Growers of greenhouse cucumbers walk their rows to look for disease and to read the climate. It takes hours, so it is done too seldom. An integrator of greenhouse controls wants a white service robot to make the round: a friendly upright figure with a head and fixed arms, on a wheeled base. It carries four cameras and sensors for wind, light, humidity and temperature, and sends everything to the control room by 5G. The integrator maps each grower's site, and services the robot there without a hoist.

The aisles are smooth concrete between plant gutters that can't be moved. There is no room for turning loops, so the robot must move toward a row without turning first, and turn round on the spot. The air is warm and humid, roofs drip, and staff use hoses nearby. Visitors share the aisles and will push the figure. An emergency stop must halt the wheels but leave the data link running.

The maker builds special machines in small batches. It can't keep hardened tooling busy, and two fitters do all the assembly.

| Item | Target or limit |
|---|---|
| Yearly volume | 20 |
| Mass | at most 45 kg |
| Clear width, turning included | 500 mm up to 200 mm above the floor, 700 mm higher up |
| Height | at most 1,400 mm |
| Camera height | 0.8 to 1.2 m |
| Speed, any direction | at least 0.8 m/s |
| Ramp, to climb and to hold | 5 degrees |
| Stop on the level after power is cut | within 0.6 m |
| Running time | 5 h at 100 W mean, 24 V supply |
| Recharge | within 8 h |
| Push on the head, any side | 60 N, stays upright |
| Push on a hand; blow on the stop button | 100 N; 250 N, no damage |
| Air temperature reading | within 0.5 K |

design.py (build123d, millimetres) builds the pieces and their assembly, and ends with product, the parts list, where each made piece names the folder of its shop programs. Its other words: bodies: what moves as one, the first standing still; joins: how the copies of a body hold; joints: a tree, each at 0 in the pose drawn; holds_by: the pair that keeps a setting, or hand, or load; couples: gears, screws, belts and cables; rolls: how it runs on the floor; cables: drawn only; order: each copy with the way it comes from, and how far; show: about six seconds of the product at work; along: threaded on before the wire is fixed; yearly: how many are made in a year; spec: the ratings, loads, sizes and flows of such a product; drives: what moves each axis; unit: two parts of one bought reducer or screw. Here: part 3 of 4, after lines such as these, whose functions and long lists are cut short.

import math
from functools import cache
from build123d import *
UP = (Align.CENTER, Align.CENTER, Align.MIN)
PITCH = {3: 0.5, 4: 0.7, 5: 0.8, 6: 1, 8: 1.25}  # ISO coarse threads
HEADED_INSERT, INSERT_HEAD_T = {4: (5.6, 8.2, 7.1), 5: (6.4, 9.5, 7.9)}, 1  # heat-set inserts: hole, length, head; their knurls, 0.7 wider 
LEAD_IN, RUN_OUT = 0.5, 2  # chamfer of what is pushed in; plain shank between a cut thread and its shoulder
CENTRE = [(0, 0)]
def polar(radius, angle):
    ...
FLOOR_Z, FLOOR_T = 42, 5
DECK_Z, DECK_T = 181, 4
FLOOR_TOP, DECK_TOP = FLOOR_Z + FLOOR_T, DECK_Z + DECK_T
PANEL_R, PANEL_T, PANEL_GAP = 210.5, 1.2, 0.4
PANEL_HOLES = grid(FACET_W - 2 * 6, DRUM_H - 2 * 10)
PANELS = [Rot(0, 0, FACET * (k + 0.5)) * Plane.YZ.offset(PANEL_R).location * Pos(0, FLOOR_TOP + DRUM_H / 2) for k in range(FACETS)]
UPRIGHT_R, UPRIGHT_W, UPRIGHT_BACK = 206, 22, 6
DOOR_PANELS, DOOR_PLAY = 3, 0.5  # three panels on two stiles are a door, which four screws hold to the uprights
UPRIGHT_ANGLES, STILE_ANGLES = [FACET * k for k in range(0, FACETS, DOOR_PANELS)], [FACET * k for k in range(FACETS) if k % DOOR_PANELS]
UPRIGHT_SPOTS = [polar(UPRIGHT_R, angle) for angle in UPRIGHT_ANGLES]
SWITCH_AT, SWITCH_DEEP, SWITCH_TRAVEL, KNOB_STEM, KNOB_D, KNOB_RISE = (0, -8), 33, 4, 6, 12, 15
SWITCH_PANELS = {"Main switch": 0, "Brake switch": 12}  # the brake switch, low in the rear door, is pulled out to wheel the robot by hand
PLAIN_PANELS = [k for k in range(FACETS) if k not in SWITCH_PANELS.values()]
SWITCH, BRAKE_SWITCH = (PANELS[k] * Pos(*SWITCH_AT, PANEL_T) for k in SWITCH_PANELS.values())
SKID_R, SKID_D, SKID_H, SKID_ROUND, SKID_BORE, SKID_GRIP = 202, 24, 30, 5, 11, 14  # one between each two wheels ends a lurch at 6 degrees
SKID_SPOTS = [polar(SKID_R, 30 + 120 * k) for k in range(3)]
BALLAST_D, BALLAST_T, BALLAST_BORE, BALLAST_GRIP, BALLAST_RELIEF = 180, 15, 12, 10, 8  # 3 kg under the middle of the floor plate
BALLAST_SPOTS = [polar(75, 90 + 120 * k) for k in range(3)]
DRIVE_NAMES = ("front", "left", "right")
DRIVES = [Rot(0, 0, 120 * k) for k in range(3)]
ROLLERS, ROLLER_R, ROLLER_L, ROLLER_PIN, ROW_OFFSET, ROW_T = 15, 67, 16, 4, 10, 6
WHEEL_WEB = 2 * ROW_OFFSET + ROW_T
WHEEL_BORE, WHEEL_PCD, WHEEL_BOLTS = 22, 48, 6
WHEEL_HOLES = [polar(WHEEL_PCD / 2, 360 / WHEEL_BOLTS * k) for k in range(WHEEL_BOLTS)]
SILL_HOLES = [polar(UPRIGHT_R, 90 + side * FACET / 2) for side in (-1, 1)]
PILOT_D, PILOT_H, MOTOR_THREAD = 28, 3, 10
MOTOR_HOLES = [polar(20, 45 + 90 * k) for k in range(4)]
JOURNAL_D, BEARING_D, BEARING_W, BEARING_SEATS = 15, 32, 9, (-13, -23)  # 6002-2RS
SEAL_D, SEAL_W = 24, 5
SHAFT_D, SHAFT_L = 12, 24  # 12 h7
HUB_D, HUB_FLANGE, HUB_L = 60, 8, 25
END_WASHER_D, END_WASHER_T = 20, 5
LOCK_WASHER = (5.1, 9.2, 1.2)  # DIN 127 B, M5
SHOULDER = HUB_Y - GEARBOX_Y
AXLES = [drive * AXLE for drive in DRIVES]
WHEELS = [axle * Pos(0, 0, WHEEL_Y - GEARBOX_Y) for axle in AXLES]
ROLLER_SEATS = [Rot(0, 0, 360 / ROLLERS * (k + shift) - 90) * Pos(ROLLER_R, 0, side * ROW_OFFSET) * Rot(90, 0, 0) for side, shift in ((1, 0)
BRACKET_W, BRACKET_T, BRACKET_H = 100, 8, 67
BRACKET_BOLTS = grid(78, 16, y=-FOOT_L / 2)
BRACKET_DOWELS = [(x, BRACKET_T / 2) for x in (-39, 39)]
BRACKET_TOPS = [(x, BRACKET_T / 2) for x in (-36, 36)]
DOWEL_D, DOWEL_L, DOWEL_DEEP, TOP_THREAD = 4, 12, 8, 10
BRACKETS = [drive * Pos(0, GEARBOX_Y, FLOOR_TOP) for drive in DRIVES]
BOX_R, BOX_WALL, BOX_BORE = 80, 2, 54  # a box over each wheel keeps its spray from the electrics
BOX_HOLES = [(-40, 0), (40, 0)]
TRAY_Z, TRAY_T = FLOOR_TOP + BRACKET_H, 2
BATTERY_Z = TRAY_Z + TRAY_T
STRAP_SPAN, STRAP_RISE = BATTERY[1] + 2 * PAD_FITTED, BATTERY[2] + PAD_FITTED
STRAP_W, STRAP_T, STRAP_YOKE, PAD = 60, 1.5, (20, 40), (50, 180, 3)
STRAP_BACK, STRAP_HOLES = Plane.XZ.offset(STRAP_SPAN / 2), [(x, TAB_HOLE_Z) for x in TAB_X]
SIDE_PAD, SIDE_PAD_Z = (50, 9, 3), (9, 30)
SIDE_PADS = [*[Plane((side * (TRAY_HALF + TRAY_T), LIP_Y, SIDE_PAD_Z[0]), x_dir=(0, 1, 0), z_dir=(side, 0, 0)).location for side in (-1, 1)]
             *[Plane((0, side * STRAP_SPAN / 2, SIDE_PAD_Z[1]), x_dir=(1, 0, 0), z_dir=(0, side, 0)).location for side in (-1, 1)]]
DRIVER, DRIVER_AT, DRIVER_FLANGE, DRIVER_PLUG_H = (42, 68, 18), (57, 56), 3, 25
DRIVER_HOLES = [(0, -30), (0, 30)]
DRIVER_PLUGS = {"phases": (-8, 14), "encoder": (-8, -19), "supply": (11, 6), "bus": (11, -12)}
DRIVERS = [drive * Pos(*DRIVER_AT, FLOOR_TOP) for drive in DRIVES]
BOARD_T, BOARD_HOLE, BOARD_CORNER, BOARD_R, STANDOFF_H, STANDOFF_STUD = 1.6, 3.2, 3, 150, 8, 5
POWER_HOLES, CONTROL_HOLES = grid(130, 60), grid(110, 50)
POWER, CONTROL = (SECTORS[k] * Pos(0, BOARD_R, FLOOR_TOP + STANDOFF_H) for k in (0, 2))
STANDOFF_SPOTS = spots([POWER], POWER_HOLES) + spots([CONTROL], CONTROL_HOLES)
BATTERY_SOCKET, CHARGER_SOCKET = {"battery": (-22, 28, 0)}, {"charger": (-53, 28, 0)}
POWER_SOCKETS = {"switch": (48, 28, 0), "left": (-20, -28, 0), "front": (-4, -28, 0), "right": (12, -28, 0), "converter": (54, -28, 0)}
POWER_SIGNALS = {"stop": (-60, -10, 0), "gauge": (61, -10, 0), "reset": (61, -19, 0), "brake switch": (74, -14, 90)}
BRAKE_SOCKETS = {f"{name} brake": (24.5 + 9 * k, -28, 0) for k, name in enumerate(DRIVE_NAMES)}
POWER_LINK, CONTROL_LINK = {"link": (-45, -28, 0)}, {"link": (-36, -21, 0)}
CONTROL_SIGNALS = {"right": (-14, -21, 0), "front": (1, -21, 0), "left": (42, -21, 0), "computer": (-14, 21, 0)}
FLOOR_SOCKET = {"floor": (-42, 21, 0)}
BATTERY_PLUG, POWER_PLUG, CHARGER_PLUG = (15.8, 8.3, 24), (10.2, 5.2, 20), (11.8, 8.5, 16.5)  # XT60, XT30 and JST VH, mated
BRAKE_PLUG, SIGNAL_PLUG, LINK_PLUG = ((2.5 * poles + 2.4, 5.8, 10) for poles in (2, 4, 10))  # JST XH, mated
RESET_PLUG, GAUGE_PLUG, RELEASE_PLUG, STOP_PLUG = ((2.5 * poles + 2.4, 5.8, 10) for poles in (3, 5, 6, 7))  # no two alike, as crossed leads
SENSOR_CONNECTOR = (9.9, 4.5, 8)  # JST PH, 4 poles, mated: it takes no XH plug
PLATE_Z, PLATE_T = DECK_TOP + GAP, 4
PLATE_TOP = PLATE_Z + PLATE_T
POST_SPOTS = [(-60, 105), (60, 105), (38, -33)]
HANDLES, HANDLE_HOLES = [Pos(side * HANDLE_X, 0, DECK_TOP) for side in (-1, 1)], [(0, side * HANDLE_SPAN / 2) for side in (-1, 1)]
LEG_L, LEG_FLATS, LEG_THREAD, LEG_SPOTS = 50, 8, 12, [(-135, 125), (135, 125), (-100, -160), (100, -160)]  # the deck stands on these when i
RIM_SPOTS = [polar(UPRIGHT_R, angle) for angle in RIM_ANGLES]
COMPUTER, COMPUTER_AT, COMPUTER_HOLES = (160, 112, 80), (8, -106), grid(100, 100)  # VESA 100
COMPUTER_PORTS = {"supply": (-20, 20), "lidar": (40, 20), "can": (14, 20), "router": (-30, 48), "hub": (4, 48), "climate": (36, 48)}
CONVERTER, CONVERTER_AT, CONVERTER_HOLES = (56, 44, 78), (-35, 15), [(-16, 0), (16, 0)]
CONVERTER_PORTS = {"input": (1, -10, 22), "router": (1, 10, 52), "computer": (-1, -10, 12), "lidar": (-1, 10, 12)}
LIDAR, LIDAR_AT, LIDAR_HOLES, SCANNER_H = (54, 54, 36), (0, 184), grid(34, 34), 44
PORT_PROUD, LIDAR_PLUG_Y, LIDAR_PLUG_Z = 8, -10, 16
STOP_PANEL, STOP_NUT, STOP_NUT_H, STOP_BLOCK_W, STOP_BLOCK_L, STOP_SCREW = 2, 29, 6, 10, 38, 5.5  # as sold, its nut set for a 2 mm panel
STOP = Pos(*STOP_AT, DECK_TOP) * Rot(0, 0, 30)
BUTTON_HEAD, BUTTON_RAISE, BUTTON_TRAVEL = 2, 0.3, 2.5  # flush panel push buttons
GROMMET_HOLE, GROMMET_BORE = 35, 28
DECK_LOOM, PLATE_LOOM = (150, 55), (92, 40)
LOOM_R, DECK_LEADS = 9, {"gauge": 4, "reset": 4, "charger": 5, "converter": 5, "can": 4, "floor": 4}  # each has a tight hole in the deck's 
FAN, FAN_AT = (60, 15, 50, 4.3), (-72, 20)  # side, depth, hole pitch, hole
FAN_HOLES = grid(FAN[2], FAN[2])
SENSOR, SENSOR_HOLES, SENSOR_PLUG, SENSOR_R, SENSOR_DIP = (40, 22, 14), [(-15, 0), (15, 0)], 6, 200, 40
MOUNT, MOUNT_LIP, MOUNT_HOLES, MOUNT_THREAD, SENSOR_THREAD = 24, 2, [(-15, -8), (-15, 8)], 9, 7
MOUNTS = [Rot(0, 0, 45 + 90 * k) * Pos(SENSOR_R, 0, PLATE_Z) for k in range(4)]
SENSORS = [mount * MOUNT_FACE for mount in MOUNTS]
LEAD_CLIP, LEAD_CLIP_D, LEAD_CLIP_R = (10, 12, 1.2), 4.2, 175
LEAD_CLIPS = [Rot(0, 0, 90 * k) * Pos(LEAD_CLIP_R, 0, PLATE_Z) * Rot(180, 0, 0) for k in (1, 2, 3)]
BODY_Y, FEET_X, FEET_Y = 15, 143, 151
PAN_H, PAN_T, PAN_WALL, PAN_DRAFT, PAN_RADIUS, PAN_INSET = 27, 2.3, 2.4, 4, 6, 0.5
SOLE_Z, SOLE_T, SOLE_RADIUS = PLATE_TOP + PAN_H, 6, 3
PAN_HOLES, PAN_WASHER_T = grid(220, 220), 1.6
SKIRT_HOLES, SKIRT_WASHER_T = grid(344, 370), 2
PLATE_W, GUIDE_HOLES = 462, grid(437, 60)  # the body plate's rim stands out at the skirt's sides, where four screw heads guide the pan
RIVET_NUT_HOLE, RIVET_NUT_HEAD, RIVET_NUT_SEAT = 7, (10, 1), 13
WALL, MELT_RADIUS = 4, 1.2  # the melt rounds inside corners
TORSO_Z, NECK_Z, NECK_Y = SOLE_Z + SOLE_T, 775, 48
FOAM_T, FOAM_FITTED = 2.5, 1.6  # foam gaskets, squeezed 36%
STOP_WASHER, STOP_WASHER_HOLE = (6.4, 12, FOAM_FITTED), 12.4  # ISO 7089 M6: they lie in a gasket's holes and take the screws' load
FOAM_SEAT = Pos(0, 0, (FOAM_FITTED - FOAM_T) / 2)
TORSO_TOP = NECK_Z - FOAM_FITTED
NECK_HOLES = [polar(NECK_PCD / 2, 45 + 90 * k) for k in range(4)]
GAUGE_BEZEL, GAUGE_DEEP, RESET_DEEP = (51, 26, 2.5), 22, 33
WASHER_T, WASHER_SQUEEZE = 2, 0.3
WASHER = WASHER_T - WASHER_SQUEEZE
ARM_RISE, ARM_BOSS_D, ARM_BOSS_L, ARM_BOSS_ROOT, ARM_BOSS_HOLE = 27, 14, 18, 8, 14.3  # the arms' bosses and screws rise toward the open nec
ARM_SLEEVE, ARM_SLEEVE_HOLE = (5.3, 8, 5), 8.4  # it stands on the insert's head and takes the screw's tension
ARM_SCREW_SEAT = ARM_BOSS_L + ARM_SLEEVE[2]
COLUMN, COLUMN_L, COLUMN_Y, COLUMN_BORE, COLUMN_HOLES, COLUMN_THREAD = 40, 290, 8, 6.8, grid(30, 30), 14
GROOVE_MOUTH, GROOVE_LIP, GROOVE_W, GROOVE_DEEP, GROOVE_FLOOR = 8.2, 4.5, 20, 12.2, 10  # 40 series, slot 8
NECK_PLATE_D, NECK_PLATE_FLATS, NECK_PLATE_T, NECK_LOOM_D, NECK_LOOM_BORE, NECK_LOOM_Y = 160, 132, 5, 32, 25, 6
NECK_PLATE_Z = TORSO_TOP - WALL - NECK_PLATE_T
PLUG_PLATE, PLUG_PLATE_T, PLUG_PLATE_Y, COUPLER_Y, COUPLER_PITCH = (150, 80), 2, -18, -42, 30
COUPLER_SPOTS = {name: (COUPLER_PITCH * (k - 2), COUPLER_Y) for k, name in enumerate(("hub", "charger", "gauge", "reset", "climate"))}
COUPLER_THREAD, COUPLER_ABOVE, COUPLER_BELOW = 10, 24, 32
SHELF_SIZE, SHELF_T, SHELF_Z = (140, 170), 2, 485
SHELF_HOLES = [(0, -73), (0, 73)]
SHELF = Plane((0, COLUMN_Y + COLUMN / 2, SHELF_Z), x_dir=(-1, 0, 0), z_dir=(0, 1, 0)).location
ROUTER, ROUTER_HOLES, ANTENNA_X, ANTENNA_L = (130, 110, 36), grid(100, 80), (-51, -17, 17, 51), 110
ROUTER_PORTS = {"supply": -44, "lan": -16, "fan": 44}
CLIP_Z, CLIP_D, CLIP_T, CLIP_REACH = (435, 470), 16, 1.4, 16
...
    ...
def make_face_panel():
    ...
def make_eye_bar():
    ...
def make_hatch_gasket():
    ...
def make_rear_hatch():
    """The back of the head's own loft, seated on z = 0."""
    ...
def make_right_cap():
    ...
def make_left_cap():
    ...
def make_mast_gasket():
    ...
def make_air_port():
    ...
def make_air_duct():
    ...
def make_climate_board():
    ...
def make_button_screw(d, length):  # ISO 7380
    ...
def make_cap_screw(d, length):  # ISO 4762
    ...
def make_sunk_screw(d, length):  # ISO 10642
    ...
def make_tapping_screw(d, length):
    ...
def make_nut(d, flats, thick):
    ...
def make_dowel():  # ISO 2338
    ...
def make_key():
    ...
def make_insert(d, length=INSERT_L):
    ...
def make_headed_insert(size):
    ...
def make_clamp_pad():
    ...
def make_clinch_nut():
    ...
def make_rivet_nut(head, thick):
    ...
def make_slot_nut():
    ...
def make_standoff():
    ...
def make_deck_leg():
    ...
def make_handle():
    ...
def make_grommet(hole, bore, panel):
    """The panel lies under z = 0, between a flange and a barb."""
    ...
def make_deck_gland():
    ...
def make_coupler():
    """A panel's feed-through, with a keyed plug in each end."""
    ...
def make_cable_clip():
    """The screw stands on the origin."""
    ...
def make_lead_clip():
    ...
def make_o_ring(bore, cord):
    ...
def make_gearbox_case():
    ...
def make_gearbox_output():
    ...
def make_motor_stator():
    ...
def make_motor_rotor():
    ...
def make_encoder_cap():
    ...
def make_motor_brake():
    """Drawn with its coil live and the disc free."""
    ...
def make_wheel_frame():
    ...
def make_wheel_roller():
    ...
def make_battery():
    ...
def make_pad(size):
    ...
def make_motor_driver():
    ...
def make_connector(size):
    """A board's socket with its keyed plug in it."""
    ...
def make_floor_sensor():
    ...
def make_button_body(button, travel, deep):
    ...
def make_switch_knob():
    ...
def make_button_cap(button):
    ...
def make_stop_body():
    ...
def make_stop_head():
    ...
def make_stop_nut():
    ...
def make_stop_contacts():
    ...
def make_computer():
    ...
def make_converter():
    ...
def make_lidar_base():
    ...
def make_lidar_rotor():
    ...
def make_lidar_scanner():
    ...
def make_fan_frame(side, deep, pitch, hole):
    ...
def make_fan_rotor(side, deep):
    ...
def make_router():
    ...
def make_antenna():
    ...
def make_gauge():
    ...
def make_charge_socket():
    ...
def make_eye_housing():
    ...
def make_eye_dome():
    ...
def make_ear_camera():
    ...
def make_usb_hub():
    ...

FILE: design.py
def make_breather():
    with BuildPart() as breather:
        rod(BREATHER_D, 0, BREATHER_L)
        chamfer(breather.edges().group_by(Axis.Z)[-1], 1)
        rod(6, 0, BREATHER_THREAD, Mode.SUBTRACT)
        Hole(PORT_BORE / 2)
    return breather.part


def make_duct_mesh():
    with BuildPart() as mesh:
        with BuildSketch():
            SlotOverall(*DUCT_MESH[:2])
        extrude(amount=DUCT_MESH[2])
    return mesh.part


def make_air_probe():
    with BuildPart() as probe:
        rod(PROBE_D, -PROBE_L, 0)
        chamfer(probe.edges().group_by(Axis.Z)[0], 1)
        rod(PROBE_THREAD, -DUCT_END, 0)
        with BuildSketch():
            RegularPolygon(PROBE_FLATS / 2, 6, major_radius=False)
        extrude(amount=PROBE_HEAD)
    return probe.part


def make_wind_sensor():
    roof = MAST_BASE + MAST_SLOT
    with BuildPart() as sensor:
        rod(MAST_D, roof, roof + MAST_CAP)
        fillet(sensor.edges().group_by(Axis.Z)[-1], 7)
        rod(MAST_D - 1, 0, MAST_BASE)
        fillet(sensor.edges().group_by(Axis.Z)[0], 2)
        rod(DIFFUSER_D, roof, roof + MAST_CAP + 0.5)  # the light sensor's diffuser sees the whole sky
        rod(MAST_STEM, 0, roof)
        rod(12, -10, 0)
        with PolarLocations(MAST_D / 2 - 4, MAST_PILLARS, 45):
            Cylinder(1.5, roof, align=UP)
        with Locations((0, 0, roof)), PolarLocations(TRANSDUCER_R, 4):  # the transducers look down from the cap
            Hole(TRANSDUCER_D / 2, 1.5)
        with Locations(*[Pos(*spot) * FLIP for spot in MAST_HOLES]):
            Hole(4 / 2, 9)
    return sensor.part


def on(frames, points, z=0, turn=Location()):
    """Frames at these points of each frame."""
    return [frame * Pos(*point[:2], z) * turn for frame in frames for point in points]


def sockets(board, table):
    return [board * Pos(x, y, BOARD_T) * Rot(0, 0, angle) for x, y, angle in table.values()]


ORIGIN, SKIRT, NECK, MAST = Location(), Pos(0, BODY_Y), Pos(0, NECK_Y), Pos(0, MAST_Y, MAST_Z)
COLUMN_FOOT, BATTERY_SEAT, FAN_SEAT = Pos(0, COLUMN_Y, PLATE_TOP), Pos(0, 0, BATTERY_Z), Pos(*FAN_AT, PLATE_TOP)
COMPUTER_SEAT, CONVERTER_SEAT, LIDAR_SEAT = (Pos(*at, DECK_TOP) for at in (COMPUTER_AT, CONVERTER_AT, LIDAR_AT))
FRONT, STRAP_SEAT, PROBE = FACE.location, BATTERY_SEAT * STRAP_BACK.location, DUCT_SEAT * PROBE_SEAT
FACE_SCREWS = [FRONT * clamp * CLAMP_SEAT for clamp in FACE_CLAMPS]
EYES = on([FRONT], [(x, 0) for x in EYE_X], RECESS_DEEP, FLIP)
USB_SEAT, ROUTER_SEAT, WIND_SEAT = FRONT * Pos(0, 0, EYE_BAR_DEEP + EYE_BAR_T), SHELF * Pos(0, 0, SHELF_T), MAST * Pos(0, 0, FOAM_FITTED)
BREATHER_SEAT, PLUG_SEAT = FRONT * Pos(0, BROW_UP, WALL + WASHER), COLUMN_FOOT * Pos(0, 0, COLUMN_L + PLUG_PLATE_T)
AIR_FAN_MOUNT = DUCT_SEAT * AIR_FAN_SEAT
AIR_FAN_BASE = AIR_FAN_MOUNT * Pos(0, 0, AIR_FAN[1]) * FLIP  # its struts face away from the duct, so that it draws outside air in by the ports
COUPLERS = dict(zip(COUPLER_SPOTS, on([PLUG_SEAT], COUPLER_SPOTS.values())))
FITTINGS = [SOCKET, BUTTON, GAUGE_SEAT, *EARS]  # each has a sealing washer on both sides of the wall and a nut inside
FITTING_NUTS = [frame * Pos(0, 0, -WALL - WASHER - curve) * FLIP for frame, curve in zip(FITTINGS, (0.15, 0.15, 0.1, 0.3, 0.3))]  # a washer's rim meets the curved wall first
FITTED = [frame * Pos(0, 0, WASHER - WASHER_SQUEEZE) for frame in FITTINGS]
CLIMATE_SOCKETS = dict(zip(CLIMATE_SIGNALS, on([CLIMATE], CLIMATE_SIGNALS.values(), 0, FLIP)))
ROLLER_FRAMES = [wheel * roller for wheel in WHEELS for roller in ROLLER_SEATS]

if __name__ == "__main__":
    upright, stile, sill, drum_panel, skid, wheel_box = make_upright(), make_door_stile(), make_door_sill(), make_drum_panel(), make_skid(), make_wheel_box()
    bracket, hub, wheel_frame, roller = make_motor_bracket(), make_wheel_hub(), make_wheel_frame(), make_wheel_roller()
    gearbox, output, stator, rotor, encoder, brake = make_gearbox_case(), make_gearbox_output(), make_motor_stator(), make_motor_rotor(), make_encoder_cap(), make_motor_brake()
    bearing, shaft_seal = ring(JOURNAL_D, BEARING_D, BEARING_W), ring(JOURNAL_D, SEAL_D, SEAL_W)
    dowel, key, driver, standoff, clinch_nut = make_dowel(), make_key(), make_motor_driver(), make_standoff(), make_clinch_nut()
    power_plug, signal_plug, brake_plug, link_plug, sensor_connector = (make_connector(size) for size in (POWER_PLUG, SIGNAL_PLUG, BRAKE_PLUG, LINK_PLUG, SENSOR_CONNECTOR))
    load_post, rim_post, handle, deck_leg, floor_sensor, sensor_mount = make_load_post(), make_rim_post(), make_handle(), make_deck_leg(), make_floor_sensor(), make_sensor_mount()
    spacer, rivet_nut, neck_nut, slot_nut, clip = make_skirt_spacer(), make_rivet_nut(*RIVET_NUT_HEAD), make_rivet_nut(*STOP_WASHER[1:]), make_slot_nut(), make_cable_clip()
    coupler, antenna, port, face_clamp, clamp_pad = make_coupler(), make_antenna(), make_air_port(), make_face_clamp(), make_clamp_pad()
    switch_panel, switch, knob = make_switch_panel(), make_button_body(KNOB_STEM, SWITCH_TRAVEL, SWITCH_DEEP), make_switch_knob()
    eye_housing, eye_dome, ear = make_eye_housing(), make_eye_dome(), make_ear_camera()
    fitting_nut, arm_insert, face_insert, arm_gasket, arm_sleeve = make_nut(16, 20, 3), make_headed_insert(5), make_headed_insert(4), make_arm_gasket(), ring(*ARM_SLEEVE)
    hub_washer, lock_washer, stop_washer, pan_washer = make_hub_washer(), ring(*LOCK_WASHER), ring(*STOP_WASHER), ring(4.3, 12, PAN_WASHER_T)
    plain_washer, skirt_washer, seal_6, seal_16 = ring(4.3, 9, 0.8), ring(5.3, 15, SKIRT_WASHER_T), ring(6.1, 12, WASHER_T), ring(16, 21, WASHER_T)
    side_pad, lead_clip, eye_seal, hatch_insert = make_pad(SIDE_PAD), make_lead_clip(), make_o_ring(*EYE_SEAL), make_insert(3, WALL)
    assembly = Compound(children=[
        Pos(0, 0, FLOOR_Z) * make_floor_plate(),  # Floor plate-1
        *[at * bracket for at in BRACKETS],  # Motor bracket
        *[at * dowel for at in on(BRACKETS, BRACKET_DOWELS, DOWEL_DEEP - DOWEL_L)],  # Dowel
        *[at * make_button_screw(6, 16) for at in on(BRACKETS, BRACKET_BOLTS, -FLOOR_T, FLIP)],  # Bracket screw
        *[at * gearbox for at in AXLES],  # Gearbox case
        *[at * output for at in AXLES],  # Gearbox output
        *[at * Pos(0, 0, z) * bearing for at in AXLES for z in BEARING_SEATS],  # Output bearing
        *[at * Pos(0, 0, PILOT_H - SEAL_W) * shaft_seal for at in AXLES],  # Output seal
        *[at * stator for at in AXLES],  # Motor stator
        *[at * rotor for at in AXLES],  # Motor rotor
        *[at * encoder for at in AXLES],  # Motor encoder
        *[at * brake for at in AXLES],  # Motor brake
        *[at * make_button_screw(5, 16) for at in on(AXLES, MOTOR_HOLES, BRACKET_T)],  # Motor screw
        *[at * wheel_box for at in BRACKETS],  # Wheel box
        *[at * make_button_screw(4, 12) for at in on(AXLES, BOX_HOLES, BRACKET_T + 2 * BOX_WALL)],  # Box screw
        *[at * Pos(0, 0, SHOULDER + SHAFT_L / 2) * key for at in AXLES],  # Key
        *[at * Pos(0, 0, SHOULDER) * hub for at in AXLES],  # Wheel hub
        *[at * Pos(0, 0, SHOULDER + HUB_L) * hub_washer for at in AXLES],  # Hub washer
        *[at * lock_washer for at in on(AXLES, CENTRE, SHOULDER + HUB_L + END_WASHER_T) + on(WHEELS, WHEEL_HOLES, WHEEL_WEB / 2)],  # Lock washer
        *[at * Pos(0, 0, SHOULDER + HUB_L + END_WASHER_T + LOCK_WASHER[2]) * make_cap_screw(5, 16) for at in AXLES],  # Hub screw
        *[at * wheel_frame for at in WHEELS],  # Omni wheel
        *[at * roller for at in ROLLER_FRAMES],  # Roller
        *[at * make_cap_screw(5, 35) for at in on(WHEELS, WHEEL_HOLES, WHEEL_WEB / 2 + LOCK_WASHER[2])],  # Wheel screw

        *[at * skid for at in on([ORIGIN], SKID_SPOTS, FLOOR_Z, FLIP)],  # Skid
        *[at * make_cap_screw(6, 20) for at in on([ORIGIN], SKID_SPOTS, FLOOR_Z - SKID_GRIP, FLIP)],  # Skid screw
        Pos(0, 0, FLOOR_Z) * make_ballast_plate(),  # Ballast plate-1
        *[at * make_button_screw(6, 16) for at in on([ORIGIN], BALLAST_SPOTS, FLOOR_Z - BALLAST_GRIP, FLIP)],  # Ballast screw
        *[at * driver for at in DRIVERS],  # Motor driver
        *[at * make_button_screw(4, 8) for at in on(DRIVERS, DRIVER_HOLES, DRIVER_FLANGE)],  # Driver screw
        *[Pos(*spot, FLOOR_TOP) * standoff for spot in STANDOFF_SPOTS],  # Standoff
        POWER * make_power_board(),  # Power board-1
        CONTROL * make_control_board(),  # Control board-1
        *[at * make_button_screw(3, 6) for at in on([POWER], POWER_HOLES, BOARD_T) + on([CONTROL], CONTROL_HOLES, BOARD_T)],  # Board screw
        sockets(POWER, BATTERY_SOCKET)[0] * make_connector(BATTERY_PLUG),  # Battery connector-1
        sockets(POWER, CHARGER_SOCKET)[0] * make_connector(CHARGER_PLUG),  # Charger connector-1
        *[at * power_plug for at in sockets(POWER, POWER_SOCKETS)],  # Power connector
        *[at * signal_plug for at in sockets(CONTROL, CONTROL_SIGNALS) + [CLIMATE_SOCKETS[name] for name in CLIMATE_BUS]],  # Signal connector
        sockets(POWER, POWER_SIGNALS)[0] * make_connector(STOP_PLUG),  # Stop connector-1
        sockets(POWER, POWER_SIGNALS)[1] * make_connector(GAUGE_PLUG),  # Gauge connector-1
        sockets(POWER, POWER_SIGNALS)[2] * make_connector(RESET_PLUG),  # Reset connector-1
        sockets(POWER, POWER_SIGNALS)[3] * make_connector(RELEASE_PLUG),  # Brake switch connector-1
        *[at * sensor_connector for at in [*sockets(CONTROL, FLOOR_SOCKET), CLIMATE_SOCKETS["probe"]]],  # Sensor connector
        CLIMATE_SOCKETS["fan"] * make_connector(BRAKE_PLUG),  # Fan connector-1
        *[at * brake_plug for at in sockets(POWER, BRAKE_SOCKETS)],  # Brake connector
        *[at * link_plug for at in sockets(POWER, POWER_LINK) + sockets(CONTROL, CONTROL_LINK)],  # Link connector
        Pos(0, 0, TRAY_Z) * make_battery_tray(),  # Battery tray-1
        *[at * clinch_nut for at in on([STRAP_SEAT], STRAP_HOLES, -TRAY_T, FLIP)],  # Clinch nut
        *[at * make_button_screw(4, 10) for at in on(BRACKETS, BRACKET_TOPS, BRACKET_H + TRAY_T)],  # Tray screw
        BATTERY_SEAT * make_battery(),  # Battery-1
        BATTERY_SEAT * Pos(0, 0, STRAP_RISE) * make_pad(PAD),  # Battery pad-1
        *[BATTERY_SEAT * at * side_pad for at in SIDE_PADS],  # Side pad
        BATTERY_SEAT * make_battery_strap(),  # Battery strap-1
        *[at * make_button_screw(4, 8) for at in on([STRAP_SEAT], STRAP_HOLES, STRAP_T)],  # Strap screw
        *[Rot(0, 0, angle) * Pos(UPRIGHT_R, 0, FLOOR_TOP) * upright for angle in UPRIGHT_ANGLES],  # Upright
        *[at * make_sunk_screw(4, 12) for at in on([ORIGIN], UPRIGHT_SPOTS, FLOOR_Z, FLIP)],  # Floor screw
        *[Rot(0, 0, angle) * Pos(UPRIGHT_R, 0, FLOOR_TOP) * stile for angle in STILE_ANGLES],  # Door stile
        *[drive * Pos(0, 0, FLOOR_Z) * sill for drive in DRIVES],  # Door sill
        *[at * make_sunk_screw(4, 12) for at in on(DRIVES, SILL_HOLES, FLOOR_Z, FLIP)],  # Sill screw
        *[PANELS[k] * switch_panel for k in SWITCH_PANELS.values()],  # Switch panel
        *[PANELS[k] * drum_panel for k in PLAIN_PANELS],  # Drum panel
        *[at * make_button_screw(3, 6) for at in on(PANELS, PANEL_HOLES, PANEL_T)],  # Panel screw
        Pos(0, 0, DECK_Z) * make_deck(),  # Deck-1
        *[at * make_sunk_screw(4, 12) for at in on([ORIGIN], UPRIGHT_SPOTS, DECK_TOP)],  # Deck screw
        *[at * deck_leg for at in on([ORIGIN], LEG_SPOTS, DECK_Z)],  # Deck leg
        *[at * make_sunk_screw(4, 12) for at in on([ORIGIN], LEG_SPOTS, DECK_TOP)],  # Leg screw
        *[at * handle for at in HANDLES],  # Handle
        *[at * make_button_screw(4, 12) for at in on(HANDLES, HANDLE_HOLES, -DECK_T, FLIP)],  # Handle screw
        Pos(*DECK_LOOM, DECK_TOP) * make_deck_gland(),  # Deck gland-1
        Pos(*PLATE_LOOM, PLATE_TOP) * make_grommet(GROMMET_HOLE, GROMMET_BORE, PLATE_T),  # Grommet-1
        SWITCH * switch,  # Main switch-1
        SWITCH * knob,  # Main switch knob-1
        SWITCH * Pos(0, 0, -PANEL_T) * FLIP * fitting_nut,  # Main switch nut-1
        BRAKE_SWITCH * switch,  # Brake switch-1
        BRAKE_SWITCH * Pos(0, 0, -SWITCH_TRAVEL) * knob,  # Brake switch knob-1
        BRAKE_SWITCH * Pos(0, 0, -PANEL_T) * FLIP * fitting_nut,  # Brake switch nut-1
        STOP * make_stop_body(),  # Stop button body-1
        STOP * make_stop_head(),  # Stop button head-1
        STOP * Pos(0, 0, STOP_PANEL - DECK_T) * make_stop_nut(),  # Stop button nut-1
        STOP * make_stop_contacts(),  # Stop button contacts-1
        COMPUTER_SEAT * make_computer(),  # Computer-1
        CONVERTER_SEAT * make_converter(),  # Converter-1
        *[at * make_button_screw(4, 10) for at in on([COMPUTER_SEAT], COMPUTER_HOLES, -DECK_T, FLIP) + on([CONVERTER_SEAT], CONVERTER_HOLES, -DECK_T, FLIP)],  # Unit screw
        LIDAR_SEAT * make_lidar_base(),  # Lidar base-1
        LIDAR_SEAT * Pos(0, 0, LIDAR[2]) * make_lidar_rotor(),  # Lidar rotor-1
        LIDAR_SEAT * Pos(0, 0, LIDAR[2]) * make_lidar_scanner(),  # Lidar scanner-1
        *[at * make_button_screw(3, 8) for at in on([LIDAR_SEAT], LIDAR_HOLES, -DECK_T, FLIP)],  # Lidar screw
        *[Pos(*spot, DECK_TOP) * load_post for spot in POST_SPOTS],  # Load post
        *[at * make_button_screw(6, 16) for at in on([ORIGIN], POST_SPOTS, DECK_Z, FLIP) + on([ORIGIN], POST_SPOTS, PLATE_TOP)],  # Post screw
        *[Pos(*spot, DECK_TOP) * rim_post for spot in RIM_SPOTS],  # Rim post
        *[at * make_sunk_screw(3, 10) for at in on([ORIGIN], RIM_SPOTS, DECK_Z, FLIP) + on([ORIGIN], RIM_SPOTS, PLATE_TOP)],  # Rim screw
        Pos(0, 0, PLATE_Z) * make_body_plate(),  # Body plate-1
        *[at * sensor_mount for at in MOUNTS],  # Sensor mount
        *[at * make_sunk_screw(4, 12) for at in on(MOUNTS, MOUNT_HOLES, PLATE_T)],  # Mount screw
        *[at * floor_sensor for at in SENSORS],  # Floor sensor
        *[at * make_button_screw(3, 20) for at in on(SENSORS, SENSOR_HOLES, SENSOR[2])],  # Sensor screw
        *[at * lead_clip for at in LEAD_CLIPS],  # Lead clip
        FAN_SEAT * make_fan_frame(*FAN),  # Cooling fan frame-1
        FAN_SEAT * make_fan_rotor(*FAN[:2]),  # Cooling fan rotor-1
        *[at * plain_washer for at in on([FAN_SEAT], FAN_HOLES, FAN[1])],  # Fan washer
        *[at * make_button_screw(4, 20) for at in on([FAN_SEAT], FAN_HOLES, FAN[1] + 0.8)],  # Fan screw
        COLUMN_FOOT * make_column(),  # Column-1
        *[at * make_button_screw(5, 16) for at in on([COLUMN_FOOT], COLUMN_HOLES, -PLATE_T, FLIP)],  # Column screw
        *[at * slot_nut for at in on([SHELF], SHELF_HOLES, -GROOVE_LIP) + on(CLIPS, CENTRE, -GROOVE_LIP)],  # Slot nut
        SHELF * make_router_shelf(),  # Router shelf-1
        *[at * make_button_screw(5, 12) for at in on([SHELF], SHELF_HOLES, SHELF_T)],  # Shelf screw
        ROUTER_SEAT * make_router(),  # Router-1
        *[at * antenna for at in on([ROUTER_SEAT], [(x, ROUTER[1] / 2) for x in ANTENNA_X], ROUTER[2] / 2, Rot(-90, 0, 0))],  # Antenna
        *[at * make_button_screw(4, 8) for at in on([SHELF], ROUTER_HOLES, 0, FLIP)],  # Router screw
        *[at * clip for at in CLIPS],  # Cable clip
        *[at * make_button_screw(5, 12) for at in on(CLIPS, CENTRE, 2 * CLIP_T)],  # Clip screw
        COLUMN_FOOT * Pos(0, 0, COLUMN_L) * make_plug_plate(),  # Plug plate-1
        *[at * make_button_screw(5, 12) for at in on([PLUG_SEAT], COLUMN_HOLES)],  # Plug plate screw
        *[at * coupler for at in COUPLERS.values()],  # Lead coupler
        *[at * fitting_nut for at in on(COUPLERS.values(), CENTRE, -PLUG_PLATE_T, FLIP)],  # Coupler nut
        NECK * Pos(0, 0, NECK_PLATE_Z) * make_neck_plate(),  # Neck plate-1
        NECK * Pos(0, NECK_LOOM_Y, NECK_PLATE_Z + NECK_PLATE_T) * make_grommet(NECK_LOOM_D, NECK_LOOM_BORE, NECK_PLATE_T),  # Neck grommet-1
        *[at * make_cap_screw(4, 6) for at in on([SKIRT], GUIDE_HOLES, PLATE_TOP)],  # Guide screw
        SKIRT * Pos(0, 0, PLATE_TOP) * make_skirt_pan(),  # Skirt pan-1
        *[at * pan_washer for at in on([SKIRT], PAN_HOLES, PLATE_TOP + PAN_T)],  # Pan washer
        *[at * make_button_screw(4, 8) for at in on([SKIRT], PAN_HOLES, PLATE_TOP + PAN_T + PAN_WASHER_T)],  # Pan screw
        *[at * spacer for at in on([SKIRT], SKIRT_HOLES, PLATE_TOP + PAN_T)],  # Skirt spacer
        SKIRT * Pos(0, 0, SOLE_Z) * make_sole_plate(),  # Sole plate-1
        make_torso_shell(),  # Torso shell-1
        *[at * rivet_nut for at in on([SKIRT], SKIRT_HOLES, TORSO_Z, FLIP)],  # Rivet nut
        *[at * skirt_washer for at in on([SKIRT], SKIRT_HOLES, PLATE_Z, FLIP)],  # Skirt washer
        *[at * make_button_screw(5, 55) for at in on([SKIRT], SKIRT_HOLES, PLATE_Z - SKIRT_WASHER_T, FLIP)],  # Skirt screw
        make_right_arm(),  # Right arm-1
        make_left_arm(),  # Left arm-1
        *[at * arm_insert for at in on(ARM_SEATS, CENTRE, ARM_BOSS_L)],  # Arm insert
        *[at * arm_gasket for at in ARM_GASKETS],  # Arm gasket
        make_right_arm_clamp(),  # Right arm clamp-1
        make_left_arm_clamp(),  # Left arm clamp-1
        *[at * arm_sleeve for at in on(ARM_SEATS, CENTRE, ARM_BOSS_L)],  # Arm sleeve
        *[at * skirt_washer for at in on(ARM_SEATS, CENTRE, ARM_SCREW_SEAT)],  # Arm washer
        *[at * make_button_screw(5, 16) for at in on(ARM_SEATS, CENTRE, ARM_SCREW_SEAT + SKIRT_WASHER_T)],  # Arm screw
        FITTED[2] * make_gauge(),  # Battery gauge-1
        FITTED[0] * make_charge_socket(),  # Charging socket-1
        FITTED[1] * make_button_body(12, BUTTON_TRAVEL, RESET_DEEP),  # Reset button-1
        FITTED[1] * make_button_cap(12),  # Reset button cap-1
        *[at * ear for at in FITTED[3:]],  # Ear camera
        *[at * Pos(0, 0, -WASHER_T) * seal_16 for pair in zip(FITTED, FITTING_NUTS) for at in pair],  # Fitting washer
        *[at * fitting_nut for at in FITTING_NUTS],  # Fitting nut
        NECK * Pos(0, 0, TORSO_TOP) * FOAM_SEAT * make_neck_gasket(),  # Neck gasket-1
        *[at * stop_washer for at in on([MAST], MAST_HOLES)],  # Stop washer
        make_head_shell(),  # Head shell-1
        *[at * neck_nut for at in on([NECK], NECK_HOLES, NECK_Z, FLIP)],  # Neck nut
        *[at * make_cap_screw(5, 30) for at in on([NECK], NECK_HOLES, NECK_PLATE_Z, FLIP)],  # Neck screw
        WIND_SEAT * make_wind_sensor(),  # Wind sensor-1
        MAST * FOAM_SEAT * make_mast_gasket(),  # Mast gasket-1
        *[at * plain_washer for at in on([MAST], MAST_HOLES, -WALL, FLIP)],  # Mast washer
        *[at * make_cap_screw(4, 14) for at in on([MAST], MAST_HOLES, -WALL - 0.8, FLIP)],  # Mast screw
        VENT * make_grommet(VENT_HOLE, 11, WALL),  # Vent grommet-1
        make_right_cap(),  # Right cap-1
        make_left_cap(),  # Left cap-1
        *[at * port for at in on([FRONT], PORT_SPOTS, 0, FLIP)],  # Air port
        *[at * seal_6 for at in on([FRONT], PORT_SPOTS, WALL - WASHER_SQUEEZE)],  # Port washer
        BREATHER_SEAT * make_breather(),  # Breather-1
        DUCT_SEAT * make_air_duct(),  # Air duct-1
        *[at * make_insert(6) for at in on([DUCT_SEAT], [(x, 0) for x in MOUTH_X], DUCT_FRONT)],  # Duct insert
        DUCT_SEAT * Pos(0, 0, TRAP_DEEP + DUCT_WALL) * make_duct_mesh(),  # Duct mesh-1
        PROBE * make_insert(PROBE_THREAD, DUCT_END),  # Probe insert-1
        PROBE * make_air_probe(),  # Air probe-1
        CHIN * ring(*CHIN_TUBE),  # Chin tube-1
        CLIMATE * make_climate_board(),  # Climate board-1
        *[at * make_tapping_screw(2.9, 9.5) for at in on([DUCT_SEAT], DUCT_HOLES, DUCT[2] + BOARD_T)],  # Duct screw
        AIR_FAN_BASE * make_fan_frame(*AIR_FAN),  # Air fan frame-1
        AIR_FAN_BASE * make_fan_rotor(*AIR_FAN[:2]),  # Air fan rotor-1
        *[at * make_tapping_screw(2.2, 16) for at in on([AIR_FAN_MOUNT], AIR_FAN_HOLES, AIR_FAN[1])],  # Air fan screw
        FRONT * make_face_bezel(),  # Face bezel-1
        FRONT * Pos(0, 0, SKIM - FOAM_FITTED) * FOAM_SEAT * make_face_gasket(),  # Face gasket-1
        *[at * face_insert for at in FACE_SCREWS],  # Face insert
        *[FRONT * at * face_clamp for at in FACE_CLAMPS],  # Face clamp
        *[FRONT * at * clamp_pad for at in on(FACE_CLAMPS, CENTRE, WALL + CLAMP_PAD_FITTED / 2)],  # Clamp pad
        *[at * pan_washer for at in on(FACE_SCREWS, CENTRE, CLAMP_T)],  # Face washer
        *[at * make_button_screw(4, 16) for at in on(FACE_SCREWS, CENTRE, CLAMP_T + PAN_WASHER_T)],  # Face screw
        FRONT * Pos(0, 0, RECESS_DEEP) * make_face_panel(),  # Face panel-1
        *[at * eye_housing for at in EYES],  # Eye camera
        *[at * Pos(0, 0, 1.5) * eye_dome for at in EYES],  # Eye dome
        *[at * Pos(0, 0, -FACE_PANEL_T / 2) * eye_seal for at in EYES],  # Eye seal
        FRONT * Pos(0, 0, EYE_BAR_DEEP) * make_eye_bar(),  # Eye bar-1
        *[at * make_button_screw(3, 6) for at in on(EYES, EYE_SCREWS, -EYE_L - EYE_BAR_T, FLIP)],  # Eye screw
        *[at * make_tapping_screw(2.9, 9.5) for at in on([USB_SEAT], EYE_BAR_HOLES)],  # Eye bar screw
        USB_SEAT * make_usb_hub(),  # USB hub-1
        *[at * make_button_screw(3, 6) for at in on([USB_SEAT], USB_HUB_HOLES, -EYE_BAR_T, FLIP)],  # USB hub screw
        HATCH.location * make_rear_hatch(),  # Rear hatch-1
        HATCH.location * Pos(0, 0, (HATCH_FOAM_FITTED - HATCH_FOAM_T) / 2) * make_hatch_gasket(),  # Hatch gasket-1
        *[at * hatch_insert for at in on([HATCH.location], HATCH_HOLES)],  # Hatch insert
        *[at * make_button_screw(3, 6) for at in on([HATCH.location], HATCH_HOLES, HATCH_PAD)],  # Hatch screw
    ])


# Helpers for the product's lists


def place(frame, *point):
    return (frame * Pos(*point)).position


def way(frame, *direction):
    return list(place(frame, *direction) - frame.position)


def copies(name, count, start=0):
    return [f"{name}-{start + k + 1}" for k in range(count)]


def made(name, material, finish, **more):
    return {name: {"folder": name.lower().replace(" ", "_"), "material": material, "finish": finish, **more}}


def bought(what, material, finish, grams, threads=()):
    return {"bought": what, "material": material, "finish": finish, "grams": grams, **({"threads": list(threads)} if threads else {})}


def threads(d, points, start, end, male=False, pitch=None):
    return [{"male": male, "d": d, "pitch": pitch or PITCH[d], "from": [*point, start], "to": [*point, end]} for point in points]


def put(names, direction, travel=40):
    return {"put": [names] if isinstance(names, str) else names, "from": list(direction), "travel": travel}


def thread_in(names, *moves):
    return {"put": [names] if isinstance(names, str) else names, "path": [list(move) for move in moves]}


def group(name, first, *steps):
    return {"group": name, "steps": [{"put": [first] if isinstance(first, str) else first}, *steps]}


def lead(d, colour, *corners):
    """A cable from corner to corner, bent to 3.5 diameters."""
    points = [Vector(corner) for corner in corners]
    legs = [(b - a).normalized() for a, b in zip(points, points[1:])]
    through = [(points[0], legs[0])]
    for corner, before, after in zip(points[1:], legs, legs[1:]):
        short = 3.5 * d * math.tan(math.radians(before.get_angle(after)) / 2)
        through += [(corner - before * short, before), (corner + after * short, after)]
    through.append((points[-1], legs[-1]))
    return {"d": d, "finish": f"{colour} rubber", "through": [["frame", list(point), list(direction)] for point, direction in through]}


def over(point, z):
    return (*tuple(point)[:2], z)


def hop(start, end, z, *via):
    """Up from one plug, across at that height, and down into another."""
    return start, over(start, z), *[over(point, z) for point in via], over(end, z), end


def into(frame, x, y, z, straight):
    """The last two corners of a cable that runs along the frame's z into a plug."""
    return place(frame, x, y, z + straight), place(frame, x, y, z)


def plugs(board, table, plug):
    return {name: frame.position + Vector(0, 0, plug[2]) for name, frame in zip(table, sockets(board, table))}


def loom(centre, names, r=LOOM_R):
    """Where each cable lies in a grommet or clamp."""
    return {name: tuple(Vector(*centre) + Vector(*polar(r, 360 * k / len(names))))[:2] for k, name in enumerate(names)}


ABOVE, BELOW, AHEAD, BEHIND = (0, 0, 1), (0, 0, -1), (0, 1, 0), (0, -1, 0)
INWARD, OUTWARD = FACE.z_dir, -FACE.z_dir
POWER_AT = (plugs(POWER, BATTERY_SOCKET, BATTERY_PLUG) | plugs(POWER, CHARGER_SOCKET, CHARGER_PLUG) | plugs(POWER, POWER_SOCKETS, POWER_PLUG)
            | plugs(POWER, POWER_SIGNALS | BRAKE_SOCKETS | POWER_LINK, SIGNAL_PLUG))
CONTROL_AT = plugs(CONTROL, CONTROL_SIGNALS | CONTROL_LINK, SIGNAL_PLUG) | plugs(CONTROL, FLOOR_SOCKET, SENSOR_CONNECTOR)
DRIVER_PLUG_AT = {name: {plug: place(frame, *at, DRIVER_PLUG_H) for plug, at in DRIVER_PLUGS.items()} for name, frame in zip(DRIVE_NAMES, DRIVERS)}
COMPUTER_PORT_AT = {name: place(COMPUTER_SEAT, COMPUTER[0] / 2 + PORT_PROUD, y, z) for name, (y, z) in COMPUTER_PORTS.items()}
CONVERTER_PORT_AT = {name: place(CONVERTER_SEAT, side * (CONVERTER[0] / 2 + PORT_PROUD), y, z) for name, (side, y, z) in CONVERTER_PORTS.items()}
ROUTER_PORT_AT = {name: place(ROUTER_SEAT, x, -ROUTER[1] / 2 - PORT_PROUD, ROUTER[2] / 2) for name, x in ROUTER_PORTS.items()}
IN_DECK = loom(DECK_LOOM, DECK_LEADS)
IN_PLATE = loom(PLATE_LOOM, ("supply", "lan", "reset", "charger", "climate", "hub", "gauge"))
IN_CLIPS = loom(place(CLIPS[0], -CLIP_REACH, 0, CLIP_D / 2 + CLIP_T), ("climate", "reset", "charger", "hub", "gauge"), 4.6)
LOW_WAY, LINK_WAY, MID_WAY, HIGH_WAY = 96, 100.5, 105, 111  # heights at which the leads cross the base
UNDER_DECK, OVER_DECK, UNDER_PLATE, OVER_PLATE = 160, 208, 256, 310
ARCH_Z, SLACK_Z = 628, 405  # the head's leads hang down in a loop, so that the figure lifts 330 and bares the couplers
ASIDE = Vector(1, 0, 0)
PANEL_NAMES = dict(zip([*PLAIN_PANELS, *SWITCH_PANELS.values()], copies("Drum panel", len(PLAIN_PANELS)) + copies("Switch panel", len(SWITCH_PANELS))))


def climate_plug(name, straight):
    return into(CLIMATE_SOCKETS[name], 0, 0, (SENSOR_CONNECTOR if name == "probe" else SIGNAL_PLUG)[2], straight)


def lidar_plug(side):
    return [place(LIDAR_SEAT, side * (LIDAR[0] / 2 + PORT_PROUD + straight), LIDAR_PLUG_Y, LIDAR_PLUG_Z) for straight in (35, 0)]


def usb_plug(name, straight):
    return into(USB_SEAT, *USB_PORTS[name], USB_HUB[2] + PORT_PROUD, straight)


def sensor_plug(k, side):
    """The last two corners of a lead that goes into one end of a floor sensor."""
    return [place(SENSORS[k], side * (SENSOR[0] / 2 + SENSOR_PLUG + straight), 0, SENSOR[2] / 2) for straight in (20, 0)]


def sensor_link(k):
    """From one floor sensor, through a clip, to the next."""
    through_clip = [place(LEAD_CLIPS[k], 0, y, LEAD_CLIP[2] + LEAD_CLIP_D / 2 + 0.2) for y in (30, -30)]
    return *sensor_plug(k, 1)[::-1], *through_clip, *sensor_plug(k + 1, -1)


def up_from_control(socket, name, low, high, *via):
    """Under the battery's way out, and up beside it."""
    return CONTROL_AT[socket], over(CONTROL_AT[socket], low), *via, over(IN_DECK[name], high), over(IN_DECK[name], OVER_DECK)


def up_from_board(name, *via):
    return POWER_AT[name], over(POWER_AT[name], 120), *via, over(IN_DECK[name], UNDER_DECK), over(IN_DECK[name], OVER_DECK)


def through_plate(name):
    return over(IN_PLATE[name], UNDER_PLATE), over(IN_PLATE[name], OVER_PLATE)


def up_from_computer(port, name, out):
    corner = COMPUTER_PORT_AT[port] + ASIDE * out
    return COMPUTER_PORT_AT[port], corner, (corner.X - 8, -10, corner.Z + 8), *through_plate(name)


def up_the_column(name):
    """From above the body plate, through both clamps, into a coupler."""
    x, y = IN_CLIPS[name]
    return (x + 16, y, CLIP_Z[0] - 40), (x, y, CLIP_Z[0] - 16), (x, y, CLIP_Z[-1] + 18), *into(COUPLERS[name], 0, 0, -COUPLER_BELOW, -22)


def to_fitting(name, k, deep):
    top = place(COUPLERS[name], 0, 0, COUPLER_ABOVE)
    return top, over(top, ARCH_Z), (top.X, top.Y - 38, ARCH_Z), *into(FITTED[k], 0, 0, -deep, -35)


def to_head(name, side):
    top = place(COUPLERS[name], 0, 0, COUPLER_ABOVE)
    loop = [(side * x, y, z) for x, y, z in ((100, top.Y, ARCH_Z), (100, top.Y, SLACK_Z), (100, 8, SLACK_Z), (85, 8, 650))]
    return top, over(top, ARCH_Z), *loop, (side * 7, NECK_Y + NECK_LOOM_Y, 730)


def wheel_washers(k):
    return copies("Lock washer", WHEEL_BOLTS, len(DRIVES) + WHEEL_BOLTS * k)

def drive_steps(k, name):
    axis, back = way(AXLES[k], 0, 0, 1), way(AXLES[k], 0, 0, -1)
    gearmotor = [f"{part}-{k + 1}" for part in ("Gearbox case", "Gearbox output", "Output seal", "Motor stator", "Motor rotor", "Motor encoder", "Motor brake")]
    gearmotor += copies("Output bearing", 2, 2 * k)
    return [
        group(f"{name} drive", f"Motor bracket-{k + 1}", put(copies("Dowel", 2, 2 * k), BELOW), put(gearmotor, back, 90), put(copies("Motor screw", 4, 4 * k), axis, 60),
              put(f"Key-{k + 1}", way(AXLES[k], 1, 0, 0), 60), put(f"Wheel box-{k + 1}", axis, 60), put(copies("Box screw", 2, 2 * k), axis, 80),
              put(f"Wheel hub-{k + 1}", axis, 70), put(f"Hub washer-{k + 1}", axis), put(f"Lock washer-{k + 1}", axis), put(f"Hub screw-{k + 1}", axis, 60),
              put([f"Omni wheel-{k + 1}", *copies("Roller", 2 * ROLLERS, 2 * ROLLERS * k)], axis, 70),
              put(wheel_washers(k), axis, 60), put(copies("Wheel screw", WHEEL_BOLTS, WHEEL_BOLTS * k), axis, 60)),
        put(f"@{name} drive", ABOVE, 180)]


def fitting_steps(k, parts, out):
    """A fitting from outside on its washer; then, by way of out, the washer and nut inside."""
    axis, inside = way(FITTINGS[k], 0, 0, 1), way(FITTINGS[k], 0, 0, -70)
    return [put(f"Fitting washer-{2 * k + 1}", axis, 80), put(parts, axis, 100),
        thread_in(f"Fitting washer-{2 * k + 2}", inside, *out), thread_in(f"Fitting nut-{k + 1}", inside, *out)]


def arm_steps(k, name):
    inward, outward = way(ARM_SEATS[2 * k], 0, 0, 1), way(ARM_SEATS[2 * k], 0, 0, -1)
    return [group(name, f"{name}-1", put(copies("Arm insert", 2, 2 * k), inward, 60)), put(f"@{name}", outward, 150),
        *[thread_in(part, Vector(inward) * 22, (40 * inward[0], 0, 0), (0, 0, -460)) for part in (f"Arm gasket-{k + 1}", f"{name} clamp-1")],
        *[put(copies(part, 2, 2 * k), inward, 220) for part in ("Arm sleeve", "Arm washer", "Arm screw")]]


def door_steps(k):
    """A door is screwed together on its middle panel, and then to the uprights."""
    first = DOOR_PANELS * k
    names = [PANEL_NAMES[n] for n in range(first, first + DOOR_PANELS)]
    out = [way(panel, 0, 0, 1) for panel in PANELS[first : first + DOOR_PANELS]]
    screws = [copies("Panel screw", 4, 4 * n) for n in range(first, first + DOOR_PANELS)]
    steps = [put(copies("Door stile", 2, 2 * k), -Vector(out[1])), put(screws[1], out[1]),
        put(names[0], out[0]), put(screws[0][1::2], out[0]), put(names[2], out[2]), put(screws[2][::2], out[2])]
    for switch, panel in SWITCH_PANELS.items():
        if panel == first:
            steps += [put([f"{switch}-1", f"{switch} knob-1"], out[0], 60), put(f"{switch} nut-1", -Vector(out[0]), 60)]
    if k % 2:
        steps += [put(f"Door sill-{k // 2 + 1}", BELOW), put(copies("Sill screw", 2, k - 1), BELOW)]
    return [group(f"door {k + 1}", names[1], *steps), put(f"@door {k + 1}", out[1], 80), put(screws[0][::2], out[0], 60), put(screws[2][1::2], out[2], 60)]


def sensor_steps(k):
    return [put(f"Floor sensor-{k + 1}", way(SENSORS[k], 0, 0, 1)), put(copies("Sensor screw", 2, 2 * k), way(SENSORS[k], 0, 0, 1))]


def face_clamp_steps(k):
    """Clamp, screw and driver all go in through the rear hatch."""
    axis, lift = way(FACE_SCREWS[k], 0, 0, 1), 45
    clear = place(FRONT * FACE_CLAMPS[k], -CLAMP_REACH / 2, 0, BEZEL_DEEP + lift) + Vector(axis) * 60
    return [thread_in(f"@clamp {k + 1}", INWARD * lift, Vector(axis) * 60, HATCH.offset(-60).origin - clear, Vector(BEHIND) * 120),
        put(f"Face washer-{k + 1}", axis, 260), put(f"Face screw-{k + 1}", axis, 260)]


GEARMOTOR = "brushless planetary gear motor 52 mm, 24 V 60 W, 25:1, 120 rpm, 3.8 N m, 3.3 A, two 6002-2RS output bearings, lip seal, 1024-line encoder, spring-applied brake 0.1 N m, 24 V 3 W"
OMNI_WHEEL = "double aluminium omni wheel 152 x 38, 30 rubber rollers, 30 kg"
STOP_BUTTON = "emergency stop button 22 mm, 40 mm head, twist release, 2 NC"
MAIN_SWITCH = "push-pull panel switch 16 mm, latching, sealed, black knob, 30 V 10 A"
RELEASE_SWITCH = "push-pull panel switch 16 mm, latching, sealed, black knob, 1 NO + 1 NC, at rest when pushed in, 30 V 3 A"
RESET_BUTTON = "panel push button 16 mm, momentary, flush, sealed, black, 24 V 3 A"
LIDAR_UNIT = "2D lidar on a brushless motor, 360 degrees, 10 Hz, 25 m, Ethernet, 12 V 4 W"
COOLING_FAN, SAMPLING_FAN = "axial fan 60 x 60 x 15 with brushless motor, 12 V 1.6 W, 28 m3/h", "axial fan 25 x 25 x 10 with brushless motor, 5 V 0.5 W, 4 m3/h"
ROUTER_UNIT = "industrial 5G router with four antennas, 12 V 8 W, switched 12 V output"
EYE_CAMERA = "fisheye dome camera with O-ring 65 x 1.5, 5 megapixels, USB, 5 V 1.2 W"
ALUMINIUM, STAINLESS, WHITE, BLUE = "aluminium 6061-T6", "stainless steel 303", "#f4f4f2 paint", "#0f7fd4 paint"
FOAM = ("foam", "white rubber")  # closed-cell silicone sponge
SHELL = ("HDPE", "#f4f4f2 plastic")  # white, ultraviolet-stabilised powder in a polished mould
FASTENERS = {  # stainless A2; the machine screws have a nylon locking patch to DIN 267-28
    "ISO7380 M3x6": ("Board screw", "Panel screw", "Eye screw", "USB hub screw", "Hatch screw"), "ISO7380 M3x8": ("Lidar screw",), "ISO7380 M3x20": ("Sensor screw",),
    "ISO7380 M4x8": ("Driver screw", "Router screw", "Pan screw", "Strap screw"), "ISO7380 M4x16": ("Face screw",),
    "ISO7380 M4x10": ("Tray screw", "Unit screw"), "ISO7380 M4x12": ("Box screw", "Handle screw"), "ISO7380 M4x20": ("Fan screw",),
    "ISO7380 M5x12": ("Shelf screw", "Clip screw", "Plug plate screw"), "ISO7380 M5x16": ("Motor screw", "Column screw", "Arm screw"), "ISO7380 M5x55": ("Skirt screw",),
    "ISO7380 M6x16": ("Bracket screw", "Post screw", "Ballast screw"), "ISO4762 M4x6": ("Guide screw",), "ISO4762 M4x14": ("Mast screw",),
    "ISO4762 M5x16": ("Hub screw",), "ISO4762 M5x30": ("Neck screw",), "ISO4762 M5x35": ("Wheel screw",), "ISO4762 M6x20": ("Skid screw",),
    "ISO10642 M3x10": ("Rim screw",), "ISO10642 M4x12": ("Floor screw", "Deck screw", "Sill screw", "Leg screw", "Mount screw"),
    "TAPPING 2.9x9.5": ("Duct screw", "Eye bar screw"), "TAPPING 2.2x16": ("Air fan screw",),
    "ISO7089 M4": ("Fan washer", "Mast washer"), "ISO7089 M6": ("Stop washer",)}
BOARD_CONNECTORS = {
    "Power board-1": ["Battery connector-1", "Charger connector-1", "Link connector-1", *copies("Power connector", len(POWER_SOCKETS)),
        "Stop connector-1", "Gauge connector-1", "Reset connector-1", "Brake switch connector-1", *copies("Brake connector", 3)],
    "Control board-1": ["Link connector-2", "Sensor connector-1", *copies("Signal connector", len(CONTROL_SIGNALS))],
    "Climate board-1": ["Sensor connector-2", "Fan connector-1", *copies("Signal connector", len(CLIMATE_BUS), len(CONTROL_SIGNALS))]}
BY_FACE = (OUTWARD * 260,)
COURSE = 75  # degrees from +x: along the aisle and in toward a row, so that all three wheels work

product = {
    "name": "Greenhouse inspection robot",
    "yearly": 20,
    "pieces": {
        **made("Floor plate", "stainless steel 304", "stainless steel"), **made("Deck", ALUMINIUM, "aluminium"),
        **made("Body plate", ALUMINIUM, "aluminium"), **made("Upright", ALUMINIUM, "aluminium"),
        **made("Drum panel", "stainless steel 304", "stainless steel"), **made("Switch panel", "stainless steel 304", "stainless steel"),
        **made("Door stile", ALUMINIUM, "aluminium"), **made("Door sill", "stainless steel 304", "stainless steel"),
        **made("Wheel box", "PA12", "grey plastic"), **made("Skid", ALUMINIUM, "black paint"), **made("Ballast plate", "stainless steel 304", "stainless steel"), **made("Sensor mount", ALUMINIUM, "aluminium"),
        **made("Motor bracket", ALUMINIUM, "aluminium"), **made("Wheel hub", ALUMINIUM, "aluminium"), **made("Hub washer", "stainless steel 304", "stainless steel"),
        **made("Battery tray", "aluminium 5052-H32", "aluminium"), **made("Battery strap", "aluminium 5052-H32", "aluminium"),
        **made("Load post", STAINLESS, "stainless steel"), **made("Rim post", STAINLESS, "stainless steel"),
        **made("Power board", "FR4", "green plastic"), **made("Control board", "FR4", "green plastic"), **made("Climate board", "FR4", "green plastic"),
        **made("Column", "aluminium 6063-T6", "aluminium"), **made("Plug plate", "aluminium 5052-H32", "aluminium"), **made("Neck plate", ALUMINIUM, "aluminium"),
        **made("Neck gasket", *FOAM), **made("Mast gasket", *FOAM), **made("Hatch gasket", *FOAM), **made("Face gasket", *FOAM),
        **made("Router shelf", "aluminium 5052-H32", "aluminium"),
        **made("Skirt pan", "ABS", BLUE), **made("Sole plate", "ABS", WHITE), **made("Skirt spacer", ALUMINIUM, "aluminium"),
        **made("Torso shell", *SHELL), **made("Right arm", "PA12", WHITE), **made("Left arm", "PA12", WHITE),
        **made("Right arm clamp", "PA12", "grey plastic"), **made("Left arm clamp", "PA12", "grey plastic"),
        **made("Head shell", *SHELL), **made("Face bezel", "PA12", WHITE), **made("Face clamp", "PA12", "grey plastic"),
        **made("Face panel", "acrylic", "#c9cbe6 plastic"), **made("Eye bar", "aluminium 5052-H32", "aluminium"),
        **made("Rear hatch", "PA12", BLUE), **made("Right cap", "PA12", BLUE), **made("Left cap", "PA12", BLUE),
        **made("Air port", STAINLESS, "stainless steel", threads=threads(6, CENTRE, -RUN_OUT, -PORT_L, True)),
        **made("Air duct", "PA12", "grey plastic"), **made("Arm gasket", "rubber EPDM", "black rubber"),
        **{name: {"bought": size, "finish": "stainless steel"} for size, names in FASTENERS.items() for name in names},
        "Dowel": {"bought": "ISO2338 4x12"}, "Clinch nut": {"bought": "CLINCH M4"},
        "Duct insert": {"bought": "INSERT M6x8"}, "Probe insert": {"bought": "INSERT M8x7"}, "Hatch insert": {"bought": "INSERT M3x4"},
        **{name: bought(f"headed heat-set insert M{size}, {HEADED_INSERT[size][1]} long", "brass", "brass", grams, threads(size, CENTRE, 0, -HEADED_INSERT[size][1]))
           for name, size, grams in (("Face insert", 4, 1), ("Arm insert", 5, 1.4))},
        "Arm sleeve": bought("spacer sleeve for M5, 5.3 x 8 x 5", "stainless steel", "stainless steel", 1.1),
        "Clamp pad": bought("self-adhesive rubber buffer 12 x 8, 50 Shore A", "rubber EPDM", "black rubber", 1),
        "Key": bought("round-ended key 4 x 4 x 20 to DIN 6885", "steel C45", "steel", 2.4),
        **{name: bought("thick washer DIN 7349 M5, 15 x 2", "stainless steel", "stainless steel", 2.4) for name in ("Skirt washer", "Arm washer")},
        **{name: bought("thick washer DIN 7349 M4, 12 x 1.6", "stainless steel", "stainless steel", 1.2) for name in ("Pan washer", "Face washer")},
        "Lock washer": bought("spring lock washer M5, DIN 127 B, 5.1 x 9.2 x 1.2", "stainless steel", "stainless steel", 0.4),
        **{name: bought(f"EPDM sealing washer {size} x 2", "rubber EPDM", "black rubber", 0.4) for name, size in (("Port washer", "6.1 x 12"), ("Fitting washer", "16 x 21"))},
        **{name: bought("panel nut M16 x 1", "brass", "nickel", 3.5, threads(16, CENTRE, 0, 3, pitch=1)) for name in ("Fitting nut", "Coupler nut", "Main switch nut", "Brake switch nut")},
        "Rivet nut": bought("blind rivet nut M5, flat head, sheet 3-5.5, steel", "zinc steel", "zinc steel", 2.2, threads(5, CENTRE, -9, -14.5)),
        "Neck nut": bought("blind rivet nut M5 for plastics, large head 12 x 1.6, sheet 3-5.5, steel", "zinc steel", "zinc steel", 3, threads(5, CENTRE, -9, -14.5)),
        "Deck leg": bought("hexagon spacer M4, 8 across flats, 50 long", "aluminium", "aluminium", 7, threads(4, CENTRE, 0, -LEG_THREAD)),
        "Handle": bought("bow handle of 8 mm bar, 96 between centres, M4", "stainless steel", "stainless steel", 57, threads(4, HANDLE_HOLES, 0, 10)),
        "Slot nut": bought("T-slot nut for profile, slot 8, M5, steel", "mild steel", "zinc steel", 14, threads(5, CENTRE, 1.2, -6.4)),
        "Standoff": bought("brass board pillar M3, 8 high, with a 5 mm stud", "brass", "brass", 1.7,
            threads(3, CENTRE, 0, -STANDOFF_STUD, True) + threads(3, CENTRE, STANDOFF_H, STANDOFF_H - 6)),
        "Grommet": bought("push-in rubber grommet 35 x 28, for a 4 mm panel", "rubber EPDM", "black rubber", 4),
        "Deck gland": bought("slit rubber gland 35 for six leads of 4 and 5 mm, IP65, for a 4 mm panel", "rubber EPDM", "black rubber", 9),
        "Lead coupler": bought("panel feed-through connector M16, with a socket and keyed plug on each side, poles to suit its lead, 7 A", "PA6", "black plastic", 18, threads(16, CENTRE, 0, -COUPLER_THREAD, True, 1)),
        "Neck grommet": bought("push-in rubber grommet 32 x 25, for a 5 mm panel", "rubber EPDM", "black rubber", 4),
        "Lead clip": bought("self-adhesive cable clip 10 x 12, for a 4 mm lead", "PA6", "black plastic", 0.3),
        "Vent grommet": bought("push-in rubber grommet 16 x 11, for a 4 mm panel", "rubber EPDM", "black rubber", 1),
        "Cable clip": bought("nylon cable clamp 16 mm, for an M5 screw", "PA6", "black plastic", 1.5),
        "Gearbox case": bought(GEARMOTOR, "steel", "steel", 330, threads(5, MOTOR_HOLES, 0, -MOTOR_THREAD)),
        "Gearbox output": bought(GEARMOTOR, "steel", "steel", 290, threads(5, CENTRE, SHOULDER + SHAFT_L, SHOULDER + SHAFT_L - 12)),
        "Output bearing": bought(GEARMOTOR, "bearing steel", "steel", 30), "Output seal": bought(GEARMOTOR, "rubber NBR", "black rubber", 4),
